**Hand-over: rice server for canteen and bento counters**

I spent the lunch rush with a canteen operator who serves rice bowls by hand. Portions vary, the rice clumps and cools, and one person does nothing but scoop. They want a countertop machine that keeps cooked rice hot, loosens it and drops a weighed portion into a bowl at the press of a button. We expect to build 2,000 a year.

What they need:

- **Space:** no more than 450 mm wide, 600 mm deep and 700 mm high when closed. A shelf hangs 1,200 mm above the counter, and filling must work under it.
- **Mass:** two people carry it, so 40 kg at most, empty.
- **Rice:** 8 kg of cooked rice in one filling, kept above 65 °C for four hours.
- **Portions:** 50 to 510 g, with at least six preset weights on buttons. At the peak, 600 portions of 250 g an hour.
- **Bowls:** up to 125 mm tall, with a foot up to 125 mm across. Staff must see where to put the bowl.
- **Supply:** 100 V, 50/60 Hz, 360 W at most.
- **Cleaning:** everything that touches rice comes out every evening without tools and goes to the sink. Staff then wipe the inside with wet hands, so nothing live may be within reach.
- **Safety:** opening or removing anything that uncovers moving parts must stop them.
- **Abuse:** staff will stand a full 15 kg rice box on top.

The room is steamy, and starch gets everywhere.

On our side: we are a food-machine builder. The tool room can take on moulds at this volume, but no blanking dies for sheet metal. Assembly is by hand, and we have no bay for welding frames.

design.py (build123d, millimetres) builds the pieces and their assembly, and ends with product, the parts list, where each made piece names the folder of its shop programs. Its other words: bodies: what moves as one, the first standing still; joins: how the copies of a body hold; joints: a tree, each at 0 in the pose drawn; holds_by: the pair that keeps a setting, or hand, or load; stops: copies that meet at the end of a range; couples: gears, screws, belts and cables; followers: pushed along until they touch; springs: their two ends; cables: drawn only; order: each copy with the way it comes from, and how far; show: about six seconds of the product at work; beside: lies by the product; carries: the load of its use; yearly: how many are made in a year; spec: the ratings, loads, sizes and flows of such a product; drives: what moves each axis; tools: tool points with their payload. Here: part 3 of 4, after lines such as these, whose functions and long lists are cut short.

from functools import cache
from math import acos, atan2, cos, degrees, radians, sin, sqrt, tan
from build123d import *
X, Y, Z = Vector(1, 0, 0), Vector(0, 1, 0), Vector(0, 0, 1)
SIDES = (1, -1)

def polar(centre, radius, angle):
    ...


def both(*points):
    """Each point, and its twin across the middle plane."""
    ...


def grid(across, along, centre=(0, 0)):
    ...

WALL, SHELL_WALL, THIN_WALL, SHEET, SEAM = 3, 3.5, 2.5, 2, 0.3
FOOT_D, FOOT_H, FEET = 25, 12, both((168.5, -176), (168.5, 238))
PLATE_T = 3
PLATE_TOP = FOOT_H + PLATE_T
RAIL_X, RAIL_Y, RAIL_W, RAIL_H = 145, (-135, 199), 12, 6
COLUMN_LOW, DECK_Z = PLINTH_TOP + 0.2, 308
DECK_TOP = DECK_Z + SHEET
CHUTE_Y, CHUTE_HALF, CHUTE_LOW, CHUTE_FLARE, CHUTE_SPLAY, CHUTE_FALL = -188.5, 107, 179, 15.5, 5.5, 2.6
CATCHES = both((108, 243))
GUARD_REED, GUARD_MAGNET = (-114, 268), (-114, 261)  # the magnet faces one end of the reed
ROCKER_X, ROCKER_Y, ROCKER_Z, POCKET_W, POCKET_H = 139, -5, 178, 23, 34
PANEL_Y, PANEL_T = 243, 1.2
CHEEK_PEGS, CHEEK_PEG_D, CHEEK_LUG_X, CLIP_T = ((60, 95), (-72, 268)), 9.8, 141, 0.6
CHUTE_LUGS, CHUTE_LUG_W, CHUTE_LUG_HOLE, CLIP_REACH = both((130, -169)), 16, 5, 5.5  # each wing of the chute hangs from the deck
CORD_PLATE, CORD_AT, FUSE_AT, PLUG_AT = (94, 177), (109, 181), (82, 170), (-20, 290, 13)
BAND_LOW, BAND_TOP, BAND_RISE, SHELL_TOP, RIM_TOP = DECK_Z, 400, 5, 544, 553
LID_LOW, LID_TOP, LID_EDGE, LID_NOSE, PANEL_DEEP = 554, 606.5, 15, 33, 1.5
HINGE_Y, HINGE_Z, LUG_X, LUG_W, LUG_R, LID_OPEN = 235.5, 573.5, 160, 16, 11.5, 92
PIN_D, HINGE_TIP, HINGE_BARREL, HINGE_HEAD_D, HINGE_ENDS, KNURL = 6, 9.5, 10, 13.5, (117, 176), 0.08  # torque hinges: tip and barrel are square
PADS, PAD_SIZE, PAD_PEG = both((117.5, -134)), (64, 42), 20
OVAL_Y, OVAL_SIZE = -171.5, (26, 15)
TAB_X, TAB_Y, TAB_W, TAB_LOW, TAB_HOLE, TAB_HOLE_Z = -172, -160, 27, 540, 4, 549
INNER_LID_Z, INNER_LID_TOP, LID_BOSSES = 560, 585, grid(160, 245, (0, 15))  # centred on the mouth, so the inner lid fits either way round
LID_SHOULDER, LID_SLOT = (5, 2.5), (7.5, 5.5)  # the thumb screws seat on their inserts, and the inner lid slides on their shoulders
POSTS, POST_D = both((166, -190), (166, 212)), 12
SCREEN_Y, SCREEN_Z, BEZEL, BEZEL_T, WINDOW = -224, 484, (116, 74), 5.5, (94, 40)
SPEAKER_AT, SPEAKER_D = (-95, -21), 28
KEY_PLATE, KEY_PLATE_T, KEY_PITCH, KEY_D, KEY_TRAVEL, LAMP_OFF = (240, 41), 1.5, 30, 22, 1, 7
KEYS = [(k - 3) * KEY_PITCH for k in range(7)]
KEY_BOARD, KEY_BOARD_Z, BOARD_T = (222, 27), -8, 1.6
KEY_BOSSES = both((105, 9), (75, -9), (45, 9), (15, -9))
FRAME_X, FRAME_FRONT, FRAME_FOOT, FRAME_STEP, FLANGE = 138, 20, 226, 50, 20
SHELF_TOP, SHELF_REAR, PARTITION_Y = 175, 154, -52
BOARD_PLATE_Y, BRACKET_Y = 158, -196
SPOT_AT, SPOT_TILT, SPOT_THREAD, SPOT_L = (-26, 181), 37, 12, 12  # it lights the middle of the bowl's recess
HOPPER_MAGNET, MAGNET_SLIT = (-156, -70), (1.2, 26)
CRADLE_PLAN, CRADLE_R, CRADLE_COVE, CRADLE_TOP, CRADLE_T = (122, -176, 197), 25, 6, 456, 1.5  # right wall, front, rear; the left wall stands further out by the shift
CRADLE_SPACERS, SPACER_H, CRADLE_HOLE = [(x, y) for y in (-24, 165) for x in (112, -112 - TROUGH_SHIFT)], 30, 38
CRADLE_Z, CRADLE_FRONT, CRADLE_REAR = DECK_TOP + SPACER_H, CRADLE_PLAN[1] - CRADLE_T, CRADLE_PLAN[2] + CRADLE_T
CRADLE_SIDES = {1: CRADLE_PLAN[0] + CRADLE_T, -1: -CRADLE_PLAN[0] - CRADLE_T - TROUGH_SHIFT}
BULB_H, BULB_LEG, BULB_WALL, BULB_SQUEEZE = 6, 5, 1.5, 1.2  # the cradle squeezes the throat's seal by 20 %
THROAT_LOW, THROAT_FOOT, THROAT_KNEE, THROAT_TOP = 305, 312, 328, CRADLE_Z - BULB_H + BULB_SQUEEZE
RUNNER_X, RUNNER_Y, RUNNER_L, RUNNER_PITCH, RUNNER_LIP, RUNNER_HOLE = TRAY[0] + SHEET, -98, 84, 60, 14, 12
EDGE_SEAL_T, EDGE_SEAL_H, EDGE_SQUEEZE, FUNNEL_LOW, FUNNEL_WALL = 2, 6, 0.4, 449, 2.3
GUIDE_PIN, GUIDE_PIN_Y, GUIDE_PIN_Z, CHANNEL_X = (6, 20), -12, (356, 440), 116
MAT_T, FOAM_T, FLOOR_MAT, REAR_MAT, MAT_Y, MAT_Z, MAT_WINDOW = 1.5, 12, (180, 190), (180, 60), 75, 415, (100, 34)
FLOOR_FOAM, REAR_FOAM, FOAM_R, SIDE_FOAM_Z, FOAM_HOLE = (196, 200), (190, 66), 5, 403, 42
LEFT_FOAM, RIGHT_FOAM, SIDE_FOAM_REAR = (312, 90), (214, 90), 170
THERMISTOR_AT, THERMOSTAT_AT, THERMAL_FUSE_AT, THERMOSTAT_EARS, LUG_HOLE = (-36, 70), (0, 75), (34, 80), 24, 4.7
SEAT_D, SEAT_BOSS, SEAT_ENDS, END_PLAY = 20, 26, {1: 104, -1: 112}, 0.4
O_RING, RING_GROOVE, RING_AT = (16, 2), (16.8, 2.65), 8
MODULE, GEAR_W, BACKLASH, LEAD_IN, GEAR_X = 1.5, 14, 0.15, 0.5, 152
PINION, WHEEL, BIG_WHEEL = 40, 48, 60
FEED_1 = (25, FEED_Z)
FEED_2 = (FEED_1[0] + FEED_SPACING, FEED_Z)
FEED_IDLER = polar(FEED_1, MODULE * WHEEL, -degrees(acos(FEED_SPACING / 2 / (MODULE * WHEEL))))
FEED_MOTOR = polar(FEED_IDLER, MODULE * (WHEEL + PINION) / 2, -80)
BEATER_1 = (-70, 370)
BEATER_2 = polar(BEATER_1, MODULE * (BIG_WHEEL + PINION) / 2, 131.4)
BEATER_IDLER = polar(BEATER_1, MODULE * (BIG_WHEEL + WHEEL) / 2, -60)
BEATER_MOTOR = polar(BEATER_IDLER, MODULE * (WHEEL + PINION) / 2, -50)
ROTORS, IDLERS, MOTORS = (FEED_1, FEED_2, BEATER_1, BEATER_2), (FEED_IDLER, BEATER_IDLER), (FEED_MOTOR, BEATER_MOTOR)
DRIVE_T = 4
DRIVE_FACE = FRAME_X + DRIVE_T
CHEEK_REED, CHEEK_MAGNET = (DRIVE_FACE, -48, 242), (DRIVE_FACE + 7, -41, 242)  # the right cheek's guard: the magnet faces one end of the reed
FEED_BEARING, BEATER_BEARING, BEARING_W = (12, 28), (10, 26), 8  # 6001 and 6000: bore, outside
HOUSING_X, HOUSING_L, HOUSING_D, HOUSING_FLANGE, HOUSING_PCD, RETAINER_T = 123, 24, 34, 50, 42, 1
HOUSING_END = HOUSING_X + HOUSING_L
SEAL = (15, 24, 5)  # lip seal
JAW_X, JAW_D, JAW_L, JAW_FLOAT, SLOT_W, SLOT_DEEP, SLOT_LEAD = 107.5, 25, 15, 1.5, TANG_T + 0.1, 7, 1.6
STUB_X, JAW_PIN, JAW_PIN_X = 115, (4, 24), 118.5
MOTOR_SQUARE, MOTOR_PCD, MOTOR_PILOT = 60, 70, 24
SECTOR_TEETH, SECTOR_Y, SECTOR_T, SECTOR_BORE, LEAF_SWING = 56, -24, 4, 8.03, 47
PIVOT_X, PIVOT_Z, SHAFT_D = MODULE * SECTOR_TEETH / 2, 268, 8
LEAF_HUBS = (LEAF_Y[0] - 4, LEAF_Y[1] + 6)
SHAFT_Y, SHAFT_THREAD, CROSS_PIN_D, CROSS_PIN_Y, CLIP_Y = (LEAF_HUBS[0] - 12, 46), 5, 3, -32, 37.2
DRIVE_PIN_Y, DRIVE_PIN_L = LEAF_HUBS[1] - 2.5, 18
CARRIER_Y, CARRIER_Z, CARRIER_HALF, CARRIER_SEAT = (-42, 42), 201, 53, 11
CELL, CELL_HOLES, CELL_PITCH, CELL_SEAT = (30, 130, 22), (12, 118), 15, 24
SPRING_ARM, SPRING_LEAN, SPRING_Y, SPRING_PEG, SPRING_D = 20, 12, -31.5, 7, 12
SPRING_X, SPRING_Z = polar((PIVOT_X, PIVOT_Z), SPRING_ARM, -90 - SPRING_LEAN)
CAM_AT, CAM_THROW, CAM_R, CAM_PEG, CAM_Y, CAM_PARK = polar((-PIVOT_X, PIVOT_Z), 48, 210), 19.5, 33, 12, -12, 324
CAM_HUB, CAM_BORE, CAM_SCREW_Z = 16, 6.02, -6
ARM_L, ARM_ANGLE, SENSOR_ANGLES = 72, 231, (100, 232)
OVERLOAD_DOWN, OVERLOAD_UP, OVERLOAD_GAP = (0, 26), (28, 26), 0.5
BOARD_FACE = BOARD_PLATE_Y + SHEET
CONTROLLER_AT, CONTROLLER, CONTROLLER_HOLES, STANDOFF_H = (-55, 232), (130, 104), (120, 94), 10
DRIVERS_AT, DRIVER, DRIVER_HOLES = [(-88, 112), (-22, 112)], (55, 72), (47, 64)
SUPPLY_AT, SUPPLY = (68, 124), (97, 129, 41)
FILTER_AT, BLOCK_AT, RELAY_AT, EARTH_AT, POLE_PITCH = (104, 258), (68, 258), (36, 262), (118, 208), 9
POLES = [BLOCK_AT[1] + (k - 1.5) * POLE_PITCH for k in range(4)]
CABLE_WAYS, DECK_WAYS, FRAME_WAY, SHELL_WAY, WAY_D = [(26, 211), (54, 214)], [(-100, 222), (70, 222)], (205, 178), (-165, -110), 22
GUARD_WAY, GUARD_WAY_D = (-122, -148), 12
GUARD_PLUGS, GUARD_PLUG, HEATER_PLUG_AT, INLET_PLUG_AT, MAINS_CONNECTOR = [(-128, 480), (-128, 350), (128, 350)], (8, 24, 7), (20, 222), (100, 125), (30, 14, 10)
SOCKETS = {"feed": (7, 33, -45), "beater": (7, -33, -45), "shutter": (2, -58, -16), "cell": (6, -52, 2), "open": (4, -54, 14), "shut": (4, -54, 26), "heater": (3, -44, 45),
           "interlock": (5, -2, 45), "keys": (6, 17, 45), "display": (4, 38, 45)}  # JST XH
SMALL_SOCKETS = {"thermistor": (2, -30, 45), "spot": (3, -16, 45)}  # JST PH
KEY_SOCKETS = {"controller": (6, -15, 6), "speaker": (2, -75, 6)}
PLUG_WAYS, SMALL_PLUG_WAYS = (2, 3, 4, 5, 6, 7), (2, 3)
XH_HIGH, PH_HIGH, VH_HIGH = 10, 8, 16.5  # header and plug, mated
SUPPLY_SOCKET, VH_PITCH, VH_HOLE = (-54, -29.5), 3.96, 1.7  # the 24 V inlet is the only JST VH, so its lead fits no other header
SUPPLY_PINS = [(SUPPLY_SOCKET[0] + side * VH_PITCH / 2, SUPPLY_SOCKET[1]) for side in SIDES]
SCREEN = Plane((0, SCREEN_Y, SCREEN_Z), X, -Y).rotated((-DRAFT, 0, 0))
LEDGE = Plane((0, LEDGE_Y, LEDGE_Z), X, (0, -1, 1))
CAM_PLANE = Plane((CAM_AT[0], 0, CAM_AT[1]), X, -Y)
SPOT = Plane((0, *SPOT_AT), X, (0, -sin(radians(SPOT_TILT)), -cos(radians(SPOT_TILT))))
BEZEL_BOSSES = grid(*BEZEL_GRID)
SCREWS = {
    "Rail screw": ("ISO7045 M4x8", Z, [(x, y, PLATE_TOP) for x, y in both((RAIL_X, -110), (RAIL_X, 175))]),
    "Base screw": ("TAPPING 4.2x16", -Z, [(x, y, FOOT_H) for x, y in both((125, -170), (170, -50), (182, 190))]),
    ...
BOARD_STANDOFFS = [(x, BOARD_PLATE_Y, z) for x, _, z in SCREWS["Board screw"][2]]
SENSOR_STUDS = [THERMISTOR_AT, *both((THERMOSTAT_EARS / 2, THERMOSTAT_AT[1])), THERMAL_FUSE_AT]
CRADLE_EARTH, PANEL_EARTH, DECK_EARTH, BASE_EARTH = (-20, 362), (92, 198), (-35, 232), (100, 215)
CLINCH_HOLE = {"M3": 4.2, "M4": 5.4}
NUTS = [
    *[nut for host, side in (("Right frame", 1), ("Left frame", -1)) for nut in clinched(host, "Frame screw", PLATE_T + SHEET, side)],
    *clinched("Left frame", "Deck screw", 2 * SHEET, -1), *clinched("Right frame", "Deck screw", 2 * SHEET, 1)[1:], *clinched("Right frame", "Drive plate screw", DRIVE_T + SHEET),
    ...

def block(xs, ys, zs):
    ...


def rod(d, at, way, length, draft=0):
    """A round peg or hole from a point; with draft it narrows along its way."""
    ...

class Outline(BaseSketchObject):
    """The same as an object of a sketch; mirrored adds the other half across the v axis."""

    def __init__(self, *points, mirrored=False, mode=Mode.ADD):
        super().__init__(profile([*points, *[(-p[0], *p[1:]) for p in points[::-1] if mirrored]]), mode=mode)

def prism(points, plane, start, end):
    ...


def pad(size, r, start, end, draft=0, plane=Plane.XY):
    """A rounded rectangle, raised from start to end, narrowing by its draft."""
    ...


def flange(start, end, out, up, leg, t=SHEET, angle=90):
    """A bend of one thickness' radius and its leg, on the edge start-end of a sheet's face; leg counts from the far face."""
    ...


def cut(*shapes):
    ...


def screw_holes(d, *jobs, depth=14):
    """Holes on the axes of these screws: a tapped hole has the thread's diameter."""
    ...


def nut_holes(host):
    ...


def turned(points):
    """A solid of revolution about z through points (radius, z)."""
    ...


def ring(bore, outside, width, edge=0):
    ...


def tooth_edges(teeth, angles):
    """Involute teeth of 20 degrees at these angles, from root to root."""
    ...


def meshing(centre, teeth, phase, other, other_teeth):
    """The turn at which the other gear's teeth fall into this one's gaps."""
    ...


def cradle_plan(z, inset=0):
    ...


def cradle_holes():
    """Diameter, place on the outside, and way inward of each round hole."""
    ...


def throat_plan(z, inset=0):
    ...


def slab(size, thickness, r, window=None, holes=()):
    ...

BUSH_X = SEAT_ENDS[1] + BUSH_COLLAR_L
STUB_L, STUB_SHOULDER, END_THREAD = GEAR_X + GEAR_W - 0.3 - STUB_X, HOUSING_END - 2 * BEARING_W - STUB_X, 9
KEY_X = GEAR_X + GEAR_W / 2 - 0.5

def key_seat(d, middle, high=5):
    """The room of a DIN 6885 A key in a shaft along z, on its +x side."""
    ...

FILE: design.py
def sector(side, drilled=True):
    """Seen from the front about its own shaft: teeth toward the other sector, a peg for the spring, and on the left the cam's arm."""
    step, hub, (u, v) = 360 / SECTOR_TEETH, 7.5, (side * (SPRING_X - PIVOT_X), SPRING_Z - PIVOT_Z)
    plane = Plane((0, SECTOR_Y, 0), X, -Y)
    angles = [k * step for k in range(-1, 9)] if side < 0 else [180 - (k + 0.5) * step for k in range(8, -3, -1)]
    with BuildPart() as part:
        edges = tooth_edges(SECTOR_TEETH, angles)
        extrude(plane * Face(Wire(edges + [Edge.make_line(edges[-1] @ 1, (0, 0)), Edge.make_line((0, 0), edges[0] @ 0)])), SECTOR_T, dir=Y)
        with BuildSketch(plane.rotated((0, side * SPRING_LEAN, 0))):
            Outline((5, -SPRING_ARM - 5, 4.8), (hub, 0), mirrored=True)
        extrude(amount=-SECTOR_T)
        if side < 0:
            face = CAM_PEG / 2
            with BuildSketch(plane.rotated((0, -ARM_ANGLE, 0))):
                Outline((0, 0), (14, -face), (ARM_L, -face, 2), (ARM_L, -face - 7, 2), (0, -face - 12, 4), (-hub, -2))
            extrude(amount=-SECTOR_T)
        add(rod(2 * hub, (0, SECTOR_Y + SECTOR_T, 0), -Y, SECTOR_Y + SECTOR_T - CARRIER_Y[0] - SHEET - 2.2, 0.6))
        add(rod(SPRING_PEG + 0.2, (u, SECTOR_Y, v), -Y, SECTOR_Y - CARRIER_Y[0] + 1, 0.6))
        cut(rod(SHAFT_D - 0.4, (0, SECTOR_Y + SECTOR_T, 0), -Y, 20, 0.6), rod(3.2, (u, SECTOR_Y + SECTOR_T, v), -Y, 23.5, 0.6))
        if drilled:
            cut(rod(SECTOR_BORE, (0, 0, 0), -Y, 50), rod(CROSS_PIN_D, (0, CROSS_PIN_Y, -10), Z, 20))
    return part.part


def make_right_sector():
    return sector(1)


def make_left_sector():
    return sector(-1)


def make_carrier():
    (front, rear), top = CARRIER_Y, CARRIER_Z + SHEET
    with BuildPart() as carrier:
        with BuildSketch(Plane.XY.offset(CARRIER_Z)):
            Rectangle(2 * CARRIER_HALF, rear - front - 4 * SHEET)
        extrude(amount=SHEET)
        for y, way, half in ((front, -Y, 68), (rear, Y, CARRIER_HALF)):
            edge_y = y - 2 * SHEET * way.Y
            add(flange((-CARRIER_HALF, edge_y, top), (CARRIER_HALF, edge_y, top), way, Z, 12))
            with BuildSketch(Plane.XZ.offset(-y)):
                Outline((CARRIER_HALF, CARRIER_Z + 12), (half, 232), (half, PIVOT_Z + 12, 6), mirrored=True)
            extrude(amount=SHEET * way.Y)
        cut(*(rod(CARRIER_SEAT, (side * PIVOT_X, front, PIVOT_Z), Y, rear - front) for side in SIDES))
        with BuildSketch(Plane.XZ.offset(-front)):  # the spring pegs run in these slots, whose outer ends stop the leaves
            for side in SIDES:
                ends = [polar((side * PIVOT_X, PIVOT_Z), SPRING_ARM, side * (a - SPRING_LEAN) - 90) for a in (-2, LEAF_SWING / 2, LEAF_SWING - 1)]
                SlotArc(Edge.make_three_point_arc(*ends), SPRING_PEG + 1)
        extrude(amount=-SHEET, mode=Mode.SUBTRACT)
        cut(*screw_holes(6.6, "Carrier screw"), *screw_holes(5.5, "Up stop screw"))
    return carrier.part


def make_cell_spacer():
    """One under the load cell's fixed end and one on its live end leave it room to bend."""
    with BuildPart() as spacer:
        with BuildSketch():
            RectangleRounded(CELL[0], CELL_SEAT, 1)
            with Locations(*both((CELL_PITCH / 2, 0))):
                Circle(3.3, mode=Mode.SUBTRACT)
        extrude(amount=SHEET)
    return spacer.part


def make_motor_bracket():
    left, foot, right, low, high = -124, -111, -60, SHELF_TOP + 2 * SHEET, 299
    with BuildPart() as bracket:
        with BuildSketch(Plane.XZ):
            Outline((foot, low), (right, low), (right, high, 5), (left, high, 5), (left, low + 17), (foot, low + 8))
        extrude(amount=-SHEET)
        add(flange((foot, SHEET, low), (right, SHEET, low), -Z, Y, 22))
        cut(*nut_holes("Motor bracket"), *screw_holes(3.4, "Shutter motor screw"), rod(12.2, (CAM_AT[0], 0, CAM_AT[1]), Y, SHEET))
    return bracket.part


def make_cam(drilled=True):
    """A disc with the peg that lifts the left sector's arm, z points to the front."""
    with BuildPart() as cam:
        with BuildSketch():
            Circle(CAM_R)
            with Locations(Rot(0, 0, SENSOR_ANGLES[0] - CAM_PARK) * Pos(CAM_R, 0)):
                Rectangle(8, 5, mode=Mode.SUBTRACT)
        extrude(amount=-THIN_WALL)
        add([rod(CAM_HUB, (0, 0, -1), -Z, 9, 1), rod(CAM_PEG + 0.3, (CAM_THROW, 0, 0), Z, CAM_Y - SECTOR_Y + 1, 0.9)])
        cut(rod(7, (CAM_THROW, 0, -THIN_WALL), Z, CAM_Y - SECTOR_Y + 1, 1.8), rod(CAM_BORE - 0.4, (0, 0, 0), -Z, 11, 1.8))
        if drilled:
            cut(rod(CAM_BORE, (0, 0, 0), -Z, 11), rod(4, (0, 0, CAM_SCREW_Z), X, CAM_HUB / 2))  # M4 for the set screw
    return cam.part


# ---------------------------------------------------------------- boards and spring

def board(size, holes, d):
    with BuildPart() as part:
        with BuildSketch():
            RectangleRounded(*size, 2)
            with Locations(*holes):
                Circle(d / 2, mode=Mode.SUBTRACT)
        extrude(amount=BOARD_T)
    return part.part


def make_controller():
    with BuildPart() as controller:
        add(board(CONTROLLER, grid(*CONTROLLER_HOLES), 3.2))
        with Locations(*SUPPLY_PINS):
            Hole(VH_HOLE / 2)
    return controller.part


def make_key_board():
    return board(KEY_BOARD, KEY_BOSSES, 3.2)


# Lengths inside the hooks, which go round the pegs: 71 free, 82.7 shut, 114 open. 0.34 N/mm, wound with 6 N of initial tension:
# 10 N shut, which holds each leaf with 0.2 N m against 0.1 N m from 510 g of rice; 21 N open, with 740 MPa in the hooks (41% of the wire's strength) and 380 in the coils
SPRING_WIRE, SPRING_COILS, SPRING_FREE, SPRING_FITTED = 1.2, 42, 71, 2 * SPRING_X + SPRING_PEG


def make_shutter_spring():
    with BuildPart() as spring:
        add(ring(SPRING_D - 2 * SPRING_WIRE, SPRING_D, SPRING_FITTED))
    return spring.part


# ---------------------------------------------------------------- bought parts

def joined(*shapes, less=()):
    with BuildPart() as part:
        add(list(shapes))
        if less:
            cut(*less)
    return part.part


def hexagon(flats, low, high):
    return prism([polar((0, 0), flats / sqrt(3), 60 * k) for k in range(6)], Plane.XY, low, high)


def up(d, low, high, x=0, y=0):
    return rod(d, (x, y, low), Z, high - low)


@cache
def screw(standard):
    kind, size = standard.split()[:2]
    d, length = map(float, size.lstrip("M").split("x"))
    head, high = {"ISO7045": {3: (5.6, 2.4), 4: (8, 3.1)}, "ISO7380": {4: (7.6, 2.2)}, "ISO4762": {4: (7, 4), 6: (10, 6)}, "TAPPING": {2.2: (4.2, 1.8), 2.9: (5.5, 2.4), 4.2: (8, 3.5)}}[kind][d]
    tip = [(d / 10, -length), (d / 2, 0.8 * d - length)] if kind == "TAPPING" else [(0.38 * d, -length), (d / 2, 0.12 * d - length)]
    crown = {"ISO4762": [(head / 2, 0.9 * high), (0.45 * head, high)], "ISO7380": [(head / 2, 0.15 * high), (0.2 * head + 0.3, high)]}.get(kind, [(head / 2, 0.45 * high), (0.3 * head, high)])
    drive = [hexagon(0.62 * d, 0.45 * high, high)] if kind in ("ISO4762", "ISO7380") else [Rot(0, 0, a) * block((-d / 2, d / 2), (-0.4, 0.4), (0.4 * high, high)) for a in (0, 90)]
    return joined(turned([(0, -length), *tip, (d / 2, 0), (head / 2, 0), *crown, (0, high)]), less=drive)


def nut(d, flats, high):
    return joined(hexagon(flats, 0, high), less=[up(d, 0, high)])


def e_clip(groove, outside, thick):
    return joined(ring(groove, outside, thick), less=[prism([(0, 0), (outside, -0.44 * outside), (outside, 0.44 * outside)], Plane.XY, 0, thick)])


def bearing_ring(bearing, outer):
    split_at = bearing[0] + 5.1
    return ring(split_at + 0.6, bearing[1], BEARING_W, 0.3) if outer else ring(bearing[0], split_at, BEARING_W)


def gearmotor_case(gearhead):
    """60 mm brushless gearmotor; its face is at z = 0."""
    square = (MOTOR_SQUARE, MOTOR_SQUARE)
    holes = [up(4, -12, 0, *polar((0, 0), MOTOR_PCD / 2, a)) for a in (45, 135, 225, 315)]
    return joined(pad(square, 4, -gearhead, 0), pad(square, 8, -gearhead - 8, -gearhead), up(56, -gearhead - 42, -gearhead), up(MOTOR_PILOT - 0.04, 0, PLATE_T), less=holes + [up(12.1, -10, PLATE_T)])


MOTOR_SHAFT_END = GEAR_X + GEAR_W - 0.3 - FRAME_X


def gearmotor_shaft():
    return joined(up(12, -9.9, GEAR_X - FRAME_X), up(10, 0, MOTOR_SHAFT_END), less=[key_seat(10, KEY_X - FRAME_X), up(4, MOTOR_SHAFT_END - END_THREAD, MOTOR_SHAFT_END)])


CELL_THREADS = both(*((CELL_PITCH / 2, y) for y in CELL_HOLES))
SHUTTER_MOTOR_HOLES = [polar((0, 0), 15.5, a) for a in (45, 135, 225, 315)]


def load_cell():
    wide, long, high = CELL
    flexure = [rod(16, (-20, y, high / 2), X, 40) for y in (48, 82)] + [block((-20, 20), (48, 82), (7, 15))]
    return joined(block((-wide / 2, wide / 2), (0, long), (0, high)), less=flexure + [up(6, 0, high, *at) for at in CELL_THREADS])


def photo_interrupter():
    return joined(block((36.5, 43), (-5, 5), (0, 16.5)), block((28, 37), (-3, 3), (5, 8.5)), block((28, 37), (-3, 3), (13, 16.5)), block((43, 52), (-5, 5), (0, 3)), less=[up(3.2, 0, 3, 47)])


def rocker():
    barbs = [prism([(s * 9.5, -WALL * 0.7 - 0.1), (s * 10.1, -WALL * 0.7 - 0.1), (s * 9.5, -8)], Plane.YZ, -3, 3) for s in SIDES]
    paddle = prism([(-8, 2), (8, 2), (7.5, 5), (0, 3.2), (-7.5, 2.8)], Plane.YZ, -5, 5)
    return joined(pad((15, 21), 1, 0, 2), block((-6.35, 6.35), (-9.5, 9.5), (-11, 0)), paddle, *barbs, *(block((x - 0.4, x + 0.4), (y - 2.4, y + 2.4), (-17, -11)) for x, y in grid(7, 10)))


def eared(size, reach):
    """An enclosed unit with a fixing ear above and below."""
    return joined(pad(size[:2], 2, 0, size[2]), pad((14, 2 * reach + 12), 3, 0, 2), less=[up(4.5, 0, 2, 0, side * reach) for side in SIDES])


def terminal():
    return block((-7.5, 7.5), (-2.5, 2.5), (7, 14))


def socket(ways):
    """A JST XH header with its keyed plug."""
    half = 1.25 * ways + 1.2
    return joined(block((-half, half), (-2.9, 2.9), (0, 7)), block((0.8 - half, half - 0.8), (-2, 2), (7, XH_HIGH)), block((-1, 1), (2, 2.9), (7, 9)))


def small_socket(ways):
    """A JST PH header with its keyed plug."""
    half = ways + 0.95
    return joined(block((-half, half), (-2.25, 2.25), (0, 6)), block((0.6 - half, half - 0.6), (-1.6, 1.6), (6, PH_HIGH)), block((-0.5, 0.5), (1.6, 2.25), (6, 7)))


def supply_socket():
    """A JST B2P-VH header with its VHR-2N plug, about the middle of its pins; the latch faces -y."""
    half = VH_PITCH / 2 + 1.95
    return joined(block((-half, half), (-2, 4.8), (0, VH_HIGH)), block((-2.7, 2.7), (-3.7, -2), (0, 9.4)), block((-2, 2), (-5.7, -2), (6, VH_HIGH)))


def cord_gland():
    """An elbow gland: the cord leaves it downward."""
    bore = [up(8, -11, 7), rod(8, (0, 3, 7), -Y, 60)]
    return joined(up(16, -10, 0), pad((22, 28), 7, 0, 13.5, 6), rod(14, (0, 0, 7), -Y, 46, 2), less=bore)


def hinge_shaft():
    """From its square tip to its head, which has a cap in the lid's colour."""
    tip, head, length = (x - HINGE_ENDS[0] for x in (LUG_X - LUG_W / 2 - 1, LUG_X + LUG_W / 2 + 1, HINGE_ENDS[1]))
    square, r = (HINGE_TIP, HINGE_TIP), HINGE_HEAD_D / 2
    return joined(pad(square, 1, 1, 0, 25), pad(square, 1, 1, tip), turned([(0, tip), (PIN_D / 2, tip), (PIN_D / 2, head), (r - 0.4, head), (r, head + 0.4), (r, length), (0, length)]))


def hinge_barrel():
    square = (HINGE_BARREL, HINGE_BARREL)
    return joined(pad(square, 1, 0.6, 0, 30), pad(square, 1, 0.6, LUG_W), less=[up(PIN_D, 0, LUG_W)])


def grommet(d, t=SHEET, bore=None):
    """For a hole of this size in sheet, whose near face is at z = 0."""
    r, lip = d / 2, 1.3
    inner = bore / 2 if bore else r - lip
    return turned([(inner, -lip), (r + lip, -lip), (r + lip, 0), (r, 0), (r, t), (r + 0.7, t), (r - 0.3, t + 2), (inner, t + 2)])


def edge_seal():
    """A U section, pushed over the cradle's edge all round; its groove is a little narrower than the sheet."""
    low, top = CRADLE_TOP - EDGE_SEAL_H, CRADLE_TOP + EDGE_SEAL_T
    band = lambda grow, high: Solid.extrude(cradle_plan(low, -CRADLE_T - grow) - cradle_plan(low, grow), Z * (high - low))
    return joined(band(EDGE_SEAL_T, top), less=[band(-0.1, CRADLE_TOP)])


def throat_seal():
    """A U section with a hollow bulb, pushed over the throat's edge all round."""
    band = lambda grow, low, high: Solid.extrude(throat_plan(low, -THIN_WALL - grow) - throat_plan(low, grow), Z * (high - low))
    bulb = band(0.5, THROAT_TOP, THROAT_TOP + BULB_H).solid()
    return joined(band(BULB_WALL, THROAT_TOP - BULB_LEG, THROAT_TOP + BULB_WALL), bulb.fillet(1.5, bulb.faces().sort_by(Axis.Z)[-1].edges()), less=[band(-0.1, THROAT_TOP - BULB_LEG, THROAT_TOP)])


def guide_pin():
    """Its head bears on z = 0."""
    r, length = GUIDE_PIN[0] / 2, GUIDE_PIN[1]
    return joined(turned([(0, -1.2), (5.5, -1.2), (5.5, 0), (r + KNURL / 2, 0), (r + KNURL / 2, CRADLE_T), (r, CRADLE_T), (r, length - 1), (r - 1, length), (0, length)]))


def clip_nut():
    """Its plain leg lies on z = 0 and its threaded leg beyond the lug; it is pushed on toward +x."""
    back, far = -CLIP_REACH, WALL + 2 * CLIP_T
    return joined(block((back - CLIP_T, 6), (-5.5, 5.5), (0, far)), up(6, far, far + 3), less=[block((back, 6), (-6, 6), (CLIP_T, far - CLIP_T)), up(5, 0, CLIP_T), up(4, 0, far + 3)])


def heater_mat(size, window=None):
    """It sticks on with its face at z = 0; the leads leave from a patch on its tongue."""
    edge = -size[1] / 2
    return joined(slab(size, MAT_T, FOAM_R, window), block((26, 56), (edge - 15, edge), (0, MAT_T)), block((26, 56), (edge - 15, edge - 7), (0, 8)))


def inline_plug(size):
    """A keyed plug in its socket, with its latch."""
    return joined(pad(size[:2], 1, 0, size[2] - 1.5), pad((size[0] / 2, size[1] / 2), 0.5, 0, size[2]))


def mains_plug():
    """NEMA 5-15P: two blades 12.7 apart, and the earth pin; the cord comes in at z = 0."""
    blades = [block((x - 0.75, x + 0.75), (0.8, 7.2), (36, 52)) for x in (-6.35, 6.35)]
    return joined(rod(11, (0, 0, 0), Z, 16, -3), pad((26, 26), 6, 14, 36), *blades, up(4.75, 36, 56, 0, -7.9))


def thread(male, d, pitch, start, end):
    return {"male": male, "d": d, "pitch": pitch, "from": list(start), "to": list(end)}


def motor_threads():
    return [thread(False, 4, 0.7, (*at, 0), (*at, -12)) for at in (polar((0, 0), MOTOR_PCD / 2, a) for a in (45, 135, 225, 315))]


def unit(name, finish, material, grams, *threads):
    return {"bought": name, "finish": finish, "material": material, "grams": grams, **({"threads": list(threads)} if threads else {})}


def standard(name, **more):
    return {"bought": name, **more}


FEED_MOTOR_NAME = "brushless gear motor 24 V 30 W with Hall sensors, 60 mm, 100:1"
BEATER_MOTOR_NAME = "brushless gear motor 24 V 20 W with Hall sensors, 60 mm, 15:1"
SHUTTER_MOTOR_NAME = "DC gear motor 24 V 8 W, 37 mm, 50:1"
SUPPLY_NAME = "enclosed power supply 100 V to 24 V 150 W, with covered terminals"
BLOCK_NAME = "terminal block, 4 poles, 250 V 15 A"
KEY_SWITCH_NAME = "sealed long-travel tactile switch 6 x 6 x 7, 1 mm, 3.5 N, spring return"
HINGE_NAME = "press-in torque hinge 3 N m, square barrel and square shaft end"  # the two hold the lid's 3.15 N m at any angle, also when 20 % weak
STAINLESS, BLACK = "stainless steel 304", "black plastic"

# name: its entry in the parts list, and its shape
BOUGHT = {
    "Foot": (unit("rubber foot 25 x 12 with M8 stud", "black rubber", "rubber", 16, thread(True, 8, 1.25, (0, 0, 0), (0, 0, 13))), lambda: joined(turned([(0, -FOOT_H), (9.5, -FOOT_H), (11, 1.5 - FOOT_H), (FOOT_D / 2, 0), (0, 0)]), up(8, 0, 13))),
    "Foot nut": (standard("ISO4032 M8"), lambda: nut(8, 13, 6.8)),
    "Lock nut": (standard("ISO4032 M4"), lambda: nut(4, 7, 3.2)),
    "Earth nut": (standard("ISO4032 M4"), lambda: nut(4, 7, 3.2)),
    "Earth washer": (unit("toothed lock washer DIN 6798 A 4.3", "zinc steel", "spring steel", 0.14), lambda: ring(4.3, 8, 0.5)),
    "Earth stud": (standard("STUD M4x12"), lambda: joined(up(4, 0, 12))),
    "Sensor stud": (unit("weld stud ISO 13918 PT M3x6, AlMg3", "aluminium", "aluminium 5052-H32", 0.15, thread(True, 3, 0.5, (0, 0, 0.8), (0, 0, 6))), lambda: joined(up(4.5, 0, 0.8), up(3, 0, 6))),
    "Sensor washer": (standard("ISO7089 M3"), lambda: ring(3.2, 7, 0.5)),
    "Sensor nut": (standard("ISO4032 M3"), lambda: nut(3, 5.5, 2.4)),
    "Guide pin": (unit("self-clinching pilot pin 6 x 20 with head and knurled neck, stainless", "stainless steel", STAINLESS, 5.2), guide_pin),
    "Clip nut": (unit("clip nut M4 for a 3 mm panel", "zinc steel", "spring steel", 1.8, thread(False, 4, 0.7, (0, 0, WALL + CLIP_T), (0, 0, WALL + 2 * CLIP_T + 3))), clip_nut),
    "Jaw pin": (standard("ISO2338 4x24", material=STAINLESS), lambda: joined(up(JAW_PIN[0], 0, JAW_PIN[1]))),
    "Plug ring": (unit("O-ring 16 x 2, food-grade silicone", "white rubber", "silicone", 0.2), lambda: joined(Solid.make_torus((RING_GROOVE[0] + O_RING[1]) / 2, O_RING[1] / 2))),
    "Edge seal": (unit("edge sealing profile for 1.5 mm sheet, silicone, joined to a ring", "white rubber", "silicone", 48), edge_seal),
    "Throat seal": (unit("edge sealing profile for a 2.5 mm wall, with a hollow bulb on top, silicone, joined to a ring", "white rubber", "silicone", 22), throat_seal),
    "Housing grommet": (unit("sealing grommet for a 38 mm hole, bore 33, silicone", "white rubber", "silicone", 2), lambda: grommet(CRADLE_HOLE, CRADLE_T, HOUSING_D - 1)),
    "Guard plug": (unit("JST SM in-line connector, 2 ways, in a self-adhesive holder", BLACK, "PA6", 1.5), lambda: inline_plug(GUARD_PLUG)),
    "Heater plug": (unit("sealed in-line connector IP67, 2 ways, 250 V 4 A, in a self-adhesive holder", BLACK, "PBT-GF30", 5), lambda: inline_plug(MAINS_CONNECTOR)),
    "Inlet plug": (unit("JST VL in-line connector, 2 ways, 250 V 15 A, in a self-adhesive holder", "white plastic", "PA6", 5), lambda: inline_plug(MAINS_CONNECTOR)),
    "Standoff": (standard("STANDOFF M3x10"), lambda: ring(3, 4.2, STANDOFF_H)),
    "M3 nut": (standard("CLINCH M3"), lambda: joined(up(6.3, 0, 1.5), up(CLINCH_HOLE["M3"], -0.9, 0), less=[up(3, -1, 2)])),
    "M4 nut": (standard("CLINCH M4"), lambda: joined(up(7.9, 0, 2), up(CLINCH_HOLE["M4"], -0.9, 0), less=[up(4, -1, 2)])),
    "Lid insert": (standard("INSERT M4x8"), lambda: joined(up(5, -8, 0), less=[up(4, -8, 0)])),
    "Thumb screw": (unit("knurled shoulder thumb screw M4x6, shoulder 5 x 2.5, stainless", "stainless steel", STAINLESS, 6, thread(True, 4, 0.7, (0, 0, 0), (0, 0, -6))),
                    lambda: joined(up(16, LID_SHOULDER[1], LID_SHOULDER[1] + 3.5), up(LID_SHOULDER[0], 0, LID_SHOULDER[1]), up(4, -6, 0))),
    "Thumb nut": (standard("DIN466 M5", material=STAINLESS), lambda: joined(up(10, 0, 6.5), up(20, 6.5, 11.5), less=[up(5, 0, 11.5)])),
    "Hinge barrel": (unit(HINGE_NAME, "stainless steel", "stainless steel 303", 9), hinge_barrel),
    "Hinge shaft": (unit(HINGE_NAME, "#e9e6dc paint", "stainless steel 303", 36), hinge_shaft),
    "Drive pin": (standard("ISO2338 3x18", material=STAINLESS), lambda: joined(up(CROSS_PIN_D, 0, DRIVE_PIN_L))),
    "Cam screw": (standard("ISO4026 M4x5 with locking patch"), lambda: joined(turned([(0, -5), (1.55, -5), (2, -4.5), (2, 0), (0, 0)]), less=[hexagon(2, -2, 0)])),
    "Cross pin": (standard("ISO2338 3x14"), lambda: joined(up(3, 0, 14))),
    "Shaft clip": (standard("DIN6799 6"), lambda: e_clip(6, 12, 0.7)),
    "Idler clip": (standard("DIN6799 9"), lambda: e_clip(9, 18.5, 1.1)),
    "Washer": (unit("washer 4.3 x 16 x 1", "zinc steel", "mild steel S235", 1.5), lambda: ring(4.3, 16, 1)),
    "Feed bearing outer": (standard("BEARING 6001"), lambda: bearing_ring(FEED_BEARING, True)),
    "Feed bearing inner": (standard("BEARING 6001"), lambda: bearing_ring(FEED_BEARING, False)),
    "Beater bearing outer": (standard("BEARING 6000"), lambda: bearing_ring(BEATER_BEARING, True)),
    "Beater bearing inner": (standard("BEARING 6000"), lambda: bearing_ring(BEATER_BEARING, False)),
    "Lip seal": (unit("lip seal 15 x 24 x 5, FKM", "black rubber", "rubber FKM", 3), lambda: turned([(SEAL[0] / 2, 0.5), (SEAL[1] / 2 - 1.5, 3), (SEAL[1] / 2 - 1.5, 0), (SEAL[1] / 2, 0), (SEAL[1] / 2, SEAL[2]), (SEAL[0] / 2 + 0.5, SEAL[2]), (SEAL[0] / 2, 1.5)])),
    "Feed collar": (unit("spacer ring 12 x 17 x 5", "steel", "steel C45", 4), lambda: ring(12.1, 17, GEAR_X - HOUSING_END)),
    "Beater collar": (unit("spacer ring 10 x 15 x 5", "steel", "steel C45", 4), lambda: ring(10.1, 15, GEAR_X - HOUSING_END)),
    "Feed key": (unit("parallel key DIN 6885 A 4 x 4 x 12", "steel", "steel C45", 1), lambda: key_seat(12, 0, 4)),
    "Small key": (unit("parallel key DIN 6885 A 3 x 3 x 12", "steel", "steel C45", 0.65), lambda: key_seat(10, 0, 3)),
    "Feed motor": (unit(FEED_MOTOR_NAME, "dark grey paint", "aluminium A380", 950, *motor_threads()), lambda: gearmotor_case(43)),
    "Feed motor shaft": (unit(FEED_MOTOR_NAME, "steel", "steel C45", 28, thread(False, 4, 0.7, (0, 0, MOTOR_SHAFT_END), (0, 0, MOTOR_SHAFT_END - END_THREAD))), gearmotor_shaft),
    "Beater motor": (unit(BEATER_MOTOR_NAME, "dark grey paint", "aluminium A380", 800, *motor_threads()), lambda: gearmotor_case(34)),
    "Beater motor shaft": (unit(BEATER_MOTOR_NAME, "steel", "steel C45", 28, thread(False, 4, 0.7, (0, 0, MOTOR_SHAFT_END), (0, 0, MOTOR_SHAFT_END - END_THREAD))), gearmotor_shaft),
    "Shutter motor": (unit(SHUTTER_MOTOR_NAME, "zinc steel", "steel DC01", 200, *(thread(False, 3, 0.5, (*at, 0), (*at, -6)) for at in SHUTTER_MOTOR_HOLES)), lambda: joined(up(37, -26, 0), up(33, -58, -26), up(12, 0, SHEET), less=[up(6.1, -8, SHEET)] + [up(3, -6, 0, *at) for at in SHUTTER_MOTOR_HOLES])),
    "Shutter motor shaft": (unit(SHUTTER_MOTOR_NAME, "steel", "steel C45", 4.5), lambda: joined(up(6, -7.9, 4), up(6, 4, 14) & block((-3, 2.5), (-3, 3), (4, 14)))),
    "Load cell": (unit("single-point load cell 10 kg, 2 mV/V, 130 x 30 x 22", "aluminium", "aluminium 6061-T6", 190, *(thread(False, 6, 1, (*at, 0), (*at, CELL[2])) for at in CELL_THREADS)), load_cell),
    "Photo-interrupter": (unit("slotted photo-interrupter 5 V, NPN", BLACK, "PC", 5), photo_interrupter),
    "Reed switch": (unit("sealed reed switch 23 x 14 x 5.5, self-adhesive, 30 V 0.5 A", BLACK, "ABS", 4), lambda: pad((14, 23), 1, 0, 5.5)),
    "Interlock magnet": (unit("magnet 10 x 5 x 2, poles at its ends, nickel plated, 120 C", "nickel", "steel C45", 1), lambda: block((-2.5, 2.5), (-5, 5), (0, 2))),
    "Cover magnet": (standard("MAGNET 8x3"), lambda: joined(up(8, 0, 3))),
    "Guard magnet": (standard("MAGNET 8x3"), lambda: joined(up(8, 0, 3))),
    "Keeper": (unit("magnet keeper disc 8 x 2, stainless 430", "stainless steel", "stainless steel 430", 1), lambda: joined(up(8, 0, 2))),
    "Rocker": (unit("rocker switch, two-pole, 250 V 10 A, snap-in 19 x 13", BLACK, "PA6", 6), rocker),
    "Display": (unit("touch display module 3.8 inch, monochrome LCD, 5 V 1.5 W, serial", "#dfe8d8 plastic", "PC", 110), lambda: joined(pad((WINDOW[0] + 4, WINDOW[1] + 4), 1, -THIN_WALL, BEZEL_T - 2), pad((114, 70), 2, -THIN_WALL - BOARD_T, -THIN_WALL), pad((72, 40), 2, -12, -3), less=[up(2.5, -5, -2, *at) for at in BEZEL_BOSSES])),
    "Speaker": (unit("speaker 28 mm, 32 ohm 0.5 W", BLACK, "ABS", 8), lambda: joined(up(SPEAKER_D, 0, 3), up(14, 3, 6))),
    "Key switch": (unit(KEY_SWITCH_NAME, BLACK, "PA6", 0.3), lambda: joined(pad((6, 6), 0, 0, 3.5), less=[up(3.6, 2.5 - KEY_TRAVEL, 3.5)])),
    "Key plunger": (unit(KEY_SWITCH_NAME, BLACK, "PA6", 0.05), lambda: joined(up(3.5, 2.5, 7))),
    "Spotlight": (unit("LED spotlight 24 V 0.5 W with 16 degree lens, M12", "white plastic", "PC", 9, thread(True, 12, 1, (0, 0, 0), (0, 0, -SPOT_L))), lambda: joined(up(12, -SPOT_L, 0), turned([(0, 0), (9, 0), (9, 3), (6, 3), (4, 4.5), (0, 5)]))),
    "Panel nut": (unit("panel nut M12x1, 17 across flats", "nickel", "brass C360", 2, thread(False, 12, 1, (0, 0, 0), (0, 0, 3))), lambda: nut(12, 17, 3)),
    "Fuse holder": (unit("panel fuse holder with fuse 5 x 20, 5 A T", BLACK, "bakelite", 9, thread(True, 12, 1, (0, 0, 0), (0, 0, -10))), lambda: joined(up(16, 0, 3), up(13, 3, 8), up(12, -10, 0), up(10, -28, -10), less=[block((-7, 7), (-0.6, 0.6), (6.5, 8))])),
    "Cord gland": (unit("elbow cable gland M16 with strain relief", "grey plastic", "PA6", 14, thread(True, 16, 1.5, (0, 0, 0), (0, 0, -10))), cord_gland),
    "Gland nut": (unit("gland lock nut M16x1.5", "grey plastic", "PA6", 2, thread(False, 16, 1.5, (0, 0, 0), (0, 0, 5))), lambda: nut(16, 20, 5)),
    "Grommet": (unit("open grommet for a 22 mm hole", "black rubber", "rubber EPDM", 0.7), lambda: grommet(WAY_D)),
    "Small grommet": (unit("slit grommet for a 12 mm hole", "black rubber", "rubber EPDM", 0.35), lambda: grommet(GUARD_WAY_D)),
    "Cheek grommet": (unit("open grommet for a 12 mm hole", "black rubber", "rubber EPDM", 0.35), lambda: grommet(GUARD_WAY_D)),
    "Plate grommet": (unit("open grommet for a 12 mm hole in 4 mm plate", "black rubber", "rubber EPDM", 0.45), lambda: grommet(GUARD_WAY_D, DRIVE_T)),
    "Cord clip": (unit("cable clip for 7 mm, self-adhesive", "white plastic", "PA6", 1), lambda: joined(pad((13, 11), 1, 0, 12), less=[rod(8, (0, -6, 6.5), Y, 12)])),
    "Cradle spacer": (unit("insulating standoff M4 x 30, polyester", "#8a3b2a plastic", "PBT-GF30", 12, thread(False, 4, 0.7, (0, 0, 0), (0, 0, 9)), thread(False, 4, 0.7, (0, 0, SPACER_H), (0, 0, SPACER_H - 9))), lambda: joined(hexagon(13, 0, SPACER_H), less=[up(4, 0, 9), up(4, SPACER_H - 9, SPACER_H)])),
    "Floor heater": (unit("silicone heater mat 100 V 140 W, self-adhesive", "#b5482f rubber", "silicone", 70), lambda: heater_mat(FLOOR_MAT, MAT_WINDOW)),
    "Rear heater": (unit("silicone heater mat 100 V 40 W with a 95 C thermostat built in, self-adhesive", "#b5482f rubber", "silicone", 24), lambda: heater_mat(REAR_MAT)),
    "Thermostat": (unit("bimetal thermostat KSD301, opens at 95 C, 250 V 10 A", BLACK, "bakelite", 7), lambda: joined(pad((32, 8), 3, 0, 1), up(16, 0, 11), less=[up(LUG_HOLE, 0, 1, side * THERMOSTAT_EARS / 2) for side in SIDES])),
    "Thermal fuse": (unit("thermal fuse 121 C 10 A in a clip", "white plastic", "PBT-GF30", 3), lambda: joined(pad((8, 16), 2, 0, 1, plane=Plane((0, 4, 0))), rod(6, (-9, 9, 3), X, 18), less=[up(LUG_HOLE, 0, 1)])),
    "Thermistor": (unit("thermistor 10 k NTC in a ring lug", "nickel", "copper", 1.2), lambda: joined(pad((7, 14), 3, 0, 1, plane=Plane((0, -3.5, 0))), rod(4, (0, -6, 2), -Y, 8), less=[up(LUG_HOLE, 0, 1)])),
    "Power supply": (unit(SUPPLY_NAME, "aluminium", "aluminium 5052-H32", 480), lambda: eared(SUPPLY, 70)),
    "Supply terminals": (unit(SUPPLY_NAME, BLACK, "PBT-GF30", 8), lambda: block((-10, 42), (51, 61), (SUPPLY[2], SUPPLY[2] + 7))),
    "Mains plug": (unit("moulded mains plug NEMA 5-15P, 125 V 15 A", "grey plastic", "PVC", 25), mains_plug),
    "Mains filter": (unit("potted mains filter 250 V 6 A, with four flying leads", BLACK, "PBT-GF30", 90), lambda: eared((40, 48, 28), 30)),
    "Terminal block": (unit(BLOCK_NAME, BLACK, "PBT-GF30", 10), lambda: eared((15, 40, 14), 26) - [Pos(0, z - BLOCK_AT[1]) * terminal() for z in POLES]),
    "Terminal": (unit(BLOCK_NAME, "nickel", "brass C360", 4), lambda: joined(terminal())),
    "Heater relay": (unit("solid-state relay 240 V 10 A, 24 V input", BLACK, "PBT-GF30", 60), lambda: eared((40, 36, 22), 24)),
    "Motor driver": (unit("brushless motor driver card 24 V 30 W, PWM speed and direction inputs, current limit adjustable to 3.7 A", "green plastic", "FR4", 70), lambda: joined(board(DRIVER, grid(*DRIVER_HOLES), 3.2), block((-20, 20), (-16, 10), (1, 18)), block((-14, 14), (22, 30), (1, 11.6)), block((-14, 14), (-30, -22), (1, 11.6)))),
    "Supply plug": (unit("JST VH connector, 2 ways, 10 A, header and latching plug", "white plastic", "PA6", 1.5), supply_socket),
    **{f"Plug {ways}": (unit(f"JST XH connector, {ways} ways, header and plug", "white plastic", "PA6", 1), lambda ways=ways: socket(ways)) for ways in PLUG_WAYS},
    **{f"Small plug {ways}": (unit(f"JST PH connector, {ways} ways, header and plug", "white plastic", "PA6", 0.3), lambda ways=ways: small_socket(ways)) for ways in SMALL_PLUG_WAYS},
    **{job: (standard(size), lambda size=size: screw(size)) for job, (size, _, _) in SCREWS.items()},
}


# ---------------------------------------------------------------- where each copy stands

def facing(point, way, across=None):
    return Plane(point, across, way).location if across else Plane(origin=point, z_dir=way).location


def on_shaft(at, x, turn=0):
    """On an axis of the gear train, with z along it."""
    return Plane((x, *at), Y, X).location * Rot(0, 0, turn)


def on_plate(at, y):
    """On the board plate, facing the rear."""
    return facing((at[0], y, at[1]), Y, -X)


TURN = {FEED_1: 0, BEATER_1: 0}

for driver, teeth, follower, follower_teeth in ((FEED_1, WHEEL, FEED_IDLER, WHEEL), (FEED_IDLER, WHEEL, FEED_2, WHEEL), (FEED_IDLER, WHEEL, FEED_MOTOR, PINION),
                                                (BEATER_1, BIG_WHEEL, BEATER_2, PINION), (BEATER_1, BIG_WHEEL, BEATER_IDLER, WHEEL), (BEATER_IDLER, WHEEL, BEATER_MOTOR, PINION)):
    TURN[follower] = meshing(driver, teeth, TURN[driver], follower, follower_teeth)


def shafts(places, *xs):
    return [on_shaft(at, x, TURN[at]) for at in places for x in xs]


FEEDS, BEATERS, BEARINGS_X = ROTORS[:2], ROTORS[2:], (HOUSING_END - 2 * BEARING_W, HOUSING_END - BEARING_W)
PIVOTS, HERE = [(side * PIVOT_X, PIVOT_Z) for side in SIDES], [Location()]
CONTROLLER_PLACE, KEY_BOARD_PLACE = on_plate(CONTROLLER_AT, BOARD_PLATE_Y + STANDOFF_H), LEDGE.location * Pos(0, 0, KEY_BOARD_Z - BOARD_T)
PLUGS = {"supply": ("Supply plug", VH_HIGH, CONTROLLER_PLACE * Pos(*SUPPLY_SOCKET, BOARD_T))}
PLUGS |= {name: (f"Plug {ways}", XH_HIGH, CONTROLLER_PLACE * Pos(u, v, BOARD_T)) for name, (ways, u, v) in SOCKETS.items()}
PLUGS |= {name: (f"Small plug {ways}", PH_HIGH, CONTROLLER_PLACE * Pos(u, v, BOARD_T)) for name, (ways, u, v) in SMALL_SOCKETS.items()}
PLUGS |= {name: (f"Plug {ways}", XH_HIGH, KEY_BOARD_PLACE * Pos(u, v, 0) * Rot(180, 0, 0)) for name, (ways, u, v) in KEY_SOCKETS.items()}
PLUG_KINDS = sorted({kind for kind, _, _ in PLUGS.values()})
OUTSIDE = PANEL_Y + 2 * PANEL_T
EARTHS = {"Board plate": (on_plate(EARTH_AT, BOARD_FACE), SHEET), "Cradle": (on_plate(CRADLE_EARTH, CRADLE_REAR), CRADLE_T), "Rear panel": (facing((PANEL_EARTH[0], PANEL_Y, PANEL_EARTH[1]), -Y), PANEL_T),
          "Deck": (Pos(*DECK_EARTH, DECK_TOP), SHEET), "Base plate": (Pos(*BASE_EARTH, PLATE_TOP), PLATE_T)}
CAM_PLACE = CAM_PLANE.location * Rot(0, 0, CAM_PARK)

PLACES = {
    **{name: HERE for name in ("Base", "Base plate", "Right frame", "Left frame", "Shelf", "Board plate", "Deck", "Deck angle", "Panel bracket", "Spot bracket", "Rear panel", "Cord plate", "Right cheek", "Left cheek", "Column front",
                               "Chute cover", "Upper shell", "Fascia", "Rim", "Lid", "Inner lid", "Gasket", "Cradle", "Edge seal", "Throat", "Throat seal", "Drip tray", "Trough", "Trough lock", "Hopper", "Outlet guide", "Drive plate", "Right leaf", "Left leaf", "Carrier", "Motor bracket")},
    **{job: [facing(at, way) for at in points] for job, (_, way, points) in SCREWS.items()},
    **{name: [place for kind, _, place in PLUGS.values() if kind == name] for name in PLUG_KINDS},
    "Tray runner": [Pos(side * RUNNER_X, RUNNER_Y) * Rot(0, 0, 90 - 90 * side) for side in SIDES],
    "Rail": [Pos(side * RAIL_X, 0, FOOT_H - RAIL_H / 2) for side in SIDES],
    "Foot": [Pos(x, y, FOOT_H) for x, y in FEET],
    "Foot nut": [Pos(x, y, PLATE_TOP) for x, y in FEET],
    "Post": [Pos(x, y, DECK_TOP) for x, y in POSTS],
    "Bezel": [SCREEN.location],
    "Display": [SCREEN.location],
    "Speaker": [SCREEN.location * Pos(*SPEAKER_AT, -THIN_WALL) * Rot(180, 0, 0)],
    "Key plate": [LEDGE.location],
    "Key membrane": [LEDGE.location],
    "Button": [LEDGE.location * Pos(x, 0) for x in KEYS],
    "Key switch": [LEDGE.location * Pos(x, 0, KEY_BOARD_Z) for x in KEYS],
    "Key plunger": [LEDGE.location * Pos(x, 0, KEY_BOARD_Z) for x in KEYS],
    "Key board": [KEY_BOARD_PLACE],
    "Lid pad": [Pos(x, y, LID_TOP - PANEL_DEEP) for x, y in PADS],
    "Oval": [Pos(0, OVAL_Y, LID_TOP - 0.6)],
    "Lid insert": [facing((x, y, INNER_LID_TOP), -Z) for x, y in LID_BOSSES],
    "Thumb screw": [facing((x, y, INNER_LID_TOP), -Z) for x, y in LID_BOSSES],
    "Hinge barrel": [facing((side * (LUG_X - LUG_W / 2), HINGE_Y, HINGE_Z), X * side, Y) for side in SIDES],
    "Hinge shaft": [facing((side * HINGE_ENDS[0], HINGE_Y, HINGE_Z), X * side, Y) for side in SIDES],
    "Interlock magnet": [facing((TAB_X - 1, TAB_Y, TAB_LOW + 2.5), X, Z), Pos(*HOPPER_MAGNET, RIM_TOP + 1)],
    "Reed switch": [facing((-161.3, y, RIM_TOP - WALL), -Z, X) for y in (TAB_Y, HOPPER_MAGNET[1])] + [facing((GUARD_REED[0], CHUTE_Y + WALL, GUARD_REED[1]), Y, X), facing(CHEEK_REED, X, Z)],
    "Guard magnet": [facing((GUARD_MAGNET[0], CHUTE_Y - SEAM, GUARD_MAGNET[1]), -Y), facing(CHEEK_MAGNET, X)],
    "Cover magnet": [facing((x, CHUTE_Y, z), Y) for x, z in CATCHES],
    "Keeper": [facing((x, CHUTE_Y + 3, z), Y) for x, z in CATCHES],
    "Rocker": [facing((ROCKER_X, ROCKER_Y, ROCKER_Z), -Y, X)],
    "Spotlight": [SPOT.location],
    "Panel nut": [SPOT.location * Pos(0, 0, -SHEET - 3), on_plate(FUSE_AT, PANEL_Y - 3)],
    "Fuse holder": [on_plate(FUSE_AT, OUTSIDE)],
    "Cord gland": [on_plate(CORD_AT, OUTSIDE)],
    "Gland nut": [on_plate(CORD_AT, PANEL_Y - 5)],
    "Grommet": [facing((*at, DECK_TOP), -Z) for at in DECK_WAYS] + [facing((x, BOARD_FACE, z), -Y) for x, z in CABLE_WAYS] + [facing((FRAME_X, *FRAME_WAY), -X)],
    "Small grommet": [facing((*GUARD_WAY, DECK_TOP), -Z)],
    "Cheek grommet": [facing((side * FRAME_X, *CHEEK_PEGS[0]), -X * side) for side in SIDES] + [facing((-FRAME_X, *CHEEK_PEGS[1]), X)],
    "Plate grommet": [facing((DRIVE_FACE, *CHEEK_PEGS[1]), -X)],
    "Clip nut": [facing((x, PANEL_Y - SHEET, z), -Y, X * (1 if x > 0 else -1)) for x, _, z in SCREWS["Panel screw"][2]] + [facing((x, y, DECK_Z), -Z, -Y) for x, y in CHUTE_LUGS],
    "Housing grommet": [facing((CRADLE_PLAN[0], *at), X) for at in ROTORS],
    "Guide pin": [facing(at, way) for d, at, way in cradle_holes() if d == GUIDE_PIN[0]],
    "Guard plug": [on_plate(at, BRACKET_Y + SHEET) for at in GUARD_PLUGS],
    "Heater plug": [Pos(*HEATER_PLUG_AT, DECK_TOP)],
    "Inlet plug": [facing((INLET_PLUG_AT[0], PANEL_Y, INLET_PLUG_AT[1]), -Y, Z)],
    "Cord clip": [on_plate((131.5, 66), PANEL_Y + PANEL_T)],
    "Cradle spacer": [Pos(x, y, DECK_TOP) for x, y in CRADLE_SPACERS],
    "Floor heater": [facing((0, MAT_Y, CRADLE_Z), -Z, X)],
    "Floor insulation": [Pos(0, MAT_Y, CRADLE_Z - MAT_T - FOAM_T)],
    "Rear heater": [on_plate((0, MAT_Z), CRADLE_REAR)],
    "Rear insulation": [on_plate((0, MAT_Z), CRADLE_REAR + MAT_T), on_plate((0, MAT_Z), CRADLE_FRONT - FOAM_T)],
    "Left insulation": [on_shaft((SIDE_FOAM_REAR - LEFT_FOAM[0] / 2, SIDE_FOAM_Z), CRADLE_SIDES[-1] - FOAM_T)],
    "Right insulation": [on_shaft((SIDE_FOAM_REAR - RIGHT_FOAM[0] / 2, SIDE_FOAM_Z), CRADLE_SIDES[1])],
    **{name: [facing((*at, CRADLE_Z), -Z, X)] for name, at in (("Thermistor", THERMISTOR_AT), ("Thermostat", THERMOSTAT_AT), ("Thermal fuse", THERMAL_FUSE_AT))},
    "Sensor stud": [facing((*at, CRADLE_Z), -Z) for at in SENSOR_STUDS],
    "Sensor washer": [facing((*at, CRADLE_Z - 1), -Z) for at in SENSOR_STUDS],
    "Sensor nut": [facing((*at, CRADLE_Z - 1.5), -Z, Y) for at in SENSOR_STUDS],
    **{f"{size} nut": [facing(at, way) for _, of_size, at, way in NUTS if of_size == size] for size in CLINCH_HOLE},
    "Earth stud": [place * Pos(0, 0, -t) for place, t in EARTHS.values()],
    "Earth washer": [place for place, _ in EARTHS.values()],
    "Earth nut": [place * Pos(0, 0, 0.5) for place, _ in EARTHS.values()],
    "Standoff": [facing(at, Y) for at in BOARD_STANDOFFS],
    "Controller": [CONTROLLER_PLACE],
    "Motor driver": [on_plate(at, BOARD_PLATE_Y + STANDOFF_H) for at in DRIVERS_AT],
    "Power supply": [on_plate(SUPPLY_AT, BOARD_FACE)],
    "Supply terminals": [on_plate(SUPPLY_AT, BOARD_FACE)],
    "Mains plug": [facing(PLUG_AT, -X, Y)],
    "Mains filter": [on_plate(FILTER_AT, BOARD_FACE)],
    "Terminal block": [on_plate(BLOCK_AT, BOARD_FACE)],
    "Terminal": [on_plate((BLOCK_AT[0], z), BOARD_FACE) for z in POLES],
    "Heater relay": [on_plate(RELAY_AT, BOARD_FACE)],
    "Rotor core": shafts(FEEDS, 0),
    "Beater core": shafts(BEATERS, 0),
    "Feed rotor": shafts(FEEDS, 0),
    "Beater": shafts(BEATERS, 0),
    "Rotor bush": [facing((BUSH_X, *at), -X) for at in FEEDS],
    "Beater bush": [facing((BUSH_X, *at), -X) for at in BEATERS],
    "Rotor plug": [on_shaft(at, -SEAT_ENDS[-1]) for at in ROTORS],
    "Plug ring": [on_shaft(at, RING_AT + RING_GROOVE[1] / 2 - SEAT_ENDS[-1]) for at in ROTORS],
    "Coupling jaw": shafts(ROTORS, JAW_X),
    "Jaw pin": [place * Rot(0, 90, 0) * Pos(0, 0, -JAW_PIN[1] / 2) for place in shafts(ROTORS, JAW_PIN_X)],
    "Feed housing": [on_shaft(at, HOUSING_X) for at in FEEDS],
    "Beater housing": [on_shaft(at, HOUSING_X) for at in BEATERS],
    "Lip seal": [on_shaft(at, HOUSING_X + 2) for at in ROTORS],
    "Retainer": [on_shaft(at, HOUSING_END) for at in ROTORS],
    "Feed bearing outer": shafts(FEEDS, *BEARINGS_X),
    "Feed bearing inner": shafts(FEEDS, *BEARINGS_X),
    "Beater bearing outer": shafts(BEATERS, *BEARINGS_X),
    "Beater bearing inner": shafts(BEATERS, *BEARINGS_X),
    "Feed stub": shafts(FEEDS, STUB_X),
    "Beater stub": shafts(BEATERS, STUB_X),
    "Feed collar": shafts(FEEDS, HOUSING_END),
    "Beater collar": shafts(BEATERS, HOUSING_END),
    "Feed key": shafts(FEEDS, KEY_X),
    "Small key": shafts(BEATERS + MOTORS, KEY_X),
    "Wheel": shafts(FEEDS, GEAR_X),
    "Idler": shafts(IDLERS, GEAR_X),
    "Big wheel": shafts([BEATER_1], GEAR_X),
    "Pinion": shafts([BEATER_2, *MOTORS], GEAR_X),
    "Washer": shafts(ROTORS + MOTORS, GEAR_X + GEAR_W) + shafts(IDLERS, FRAME_X - 1) + [on_plate((x, z), PANEL_Y + PANEL_T) for x, _, z in SCREWS["Panel screw"][2]],
    "Idler pin": shafts(IDLERS, FRAME_X + 0.5),
    "Idler clip": [on_shaft(at, GEAR_X + GEAR_W + 0.4, 90) for at in IDLERS],
    "Feed motor": [on_shaft(FEED_MOTOR, FRAME_X)],
    "Beater motor": [on_shaft(BEATER_MOTOR, FRAME_X)],
    "Feed motor shaft": shafts([FEED_MOTOR], FRAME_X),
    "Beater motor shaft": shafts([BEATER_MOTOR], FRAME_X),
    "Load cell": [Pos(0, 0, SHELF_TOP + SHEET)],
    "Cell spacer": [Pos(0, CELL_HOLES[1], SHELF_TOP), Pos(0, CELL_HOLES[0], CARRIER_Z - SHEET)],
    "Lock nut": [Pos(*OVERLOAD_UP, SHELF_TOP), facing((*OVERLOAD_DOWN, SHELF_TOP - SHEET), -Z)],
    "Shaft bush": [facing((x, y - (SHEET + 2) * way.Y, z), way) for x, z in PIVOTS for y, way in zip(CARRIER_Y, (-Y, Y))],
    "Shutter shaft": [facing((x, 0, z), Y, Z) for x, z in PIVOTS],
    "Drive pin": [Pos(x, DRIVE_PIN_Y, z - DRIVE_PIN_L / 2) for x, z in PIVOTS],
    "Right sector": [Pos(PIVOT_X, 0, PIVOT_Z)],
    "Left sector": [Pos(-PIVOT_X, 0, PIVOT_Z)],
    "Cross pin": [Pos(x, CROSS_PIN_Y, z - 7) for x, z in PIVOTS],
    "Shaft clip": [facing((x, CLIP_Y, z), Y, -Z) for x, z in PIVOTS],
    "Thumb nut": [facing((x, LEAF_HUBS[0], z), -Y) for x, z in PIVOTS],
    "Shutter spring": [facing((-SPRING_FITTED / 2, SPRING_Y, SPRING_Z), X)],
    "Shutter motor": [CAM_PLANE.location * Pos(0, 0, -SHEET)],
    "Shutter motor shaft": [CAM_PLACE * Pos(0, 0, -SHEET)],
    "Cam": [CAM_PLACE * Pos(0, 0, -CAM_Y)],
    "Cam screw": [CAM_PLACE * facing((7.5, 0, CAM_SCREW_Z - CAM_Y), X)],
    "Photo-interrupter": [CAM_PLANE.location * Rot(0, 0, a) for a in SENSOR_ANGLES],
}

IVORY, FOOD_WHITE, ZINC, BRIGHT = "#e9e6dc plastic", "#f2f2ee plastic", "zinc steel", "stainless steel"
GALVANISED, ACETAL, LAMINATE, BROWN = "galvanised steel DX51D", "acetal (POM)", "phenolic laminate", "#7a4a26 plastic"
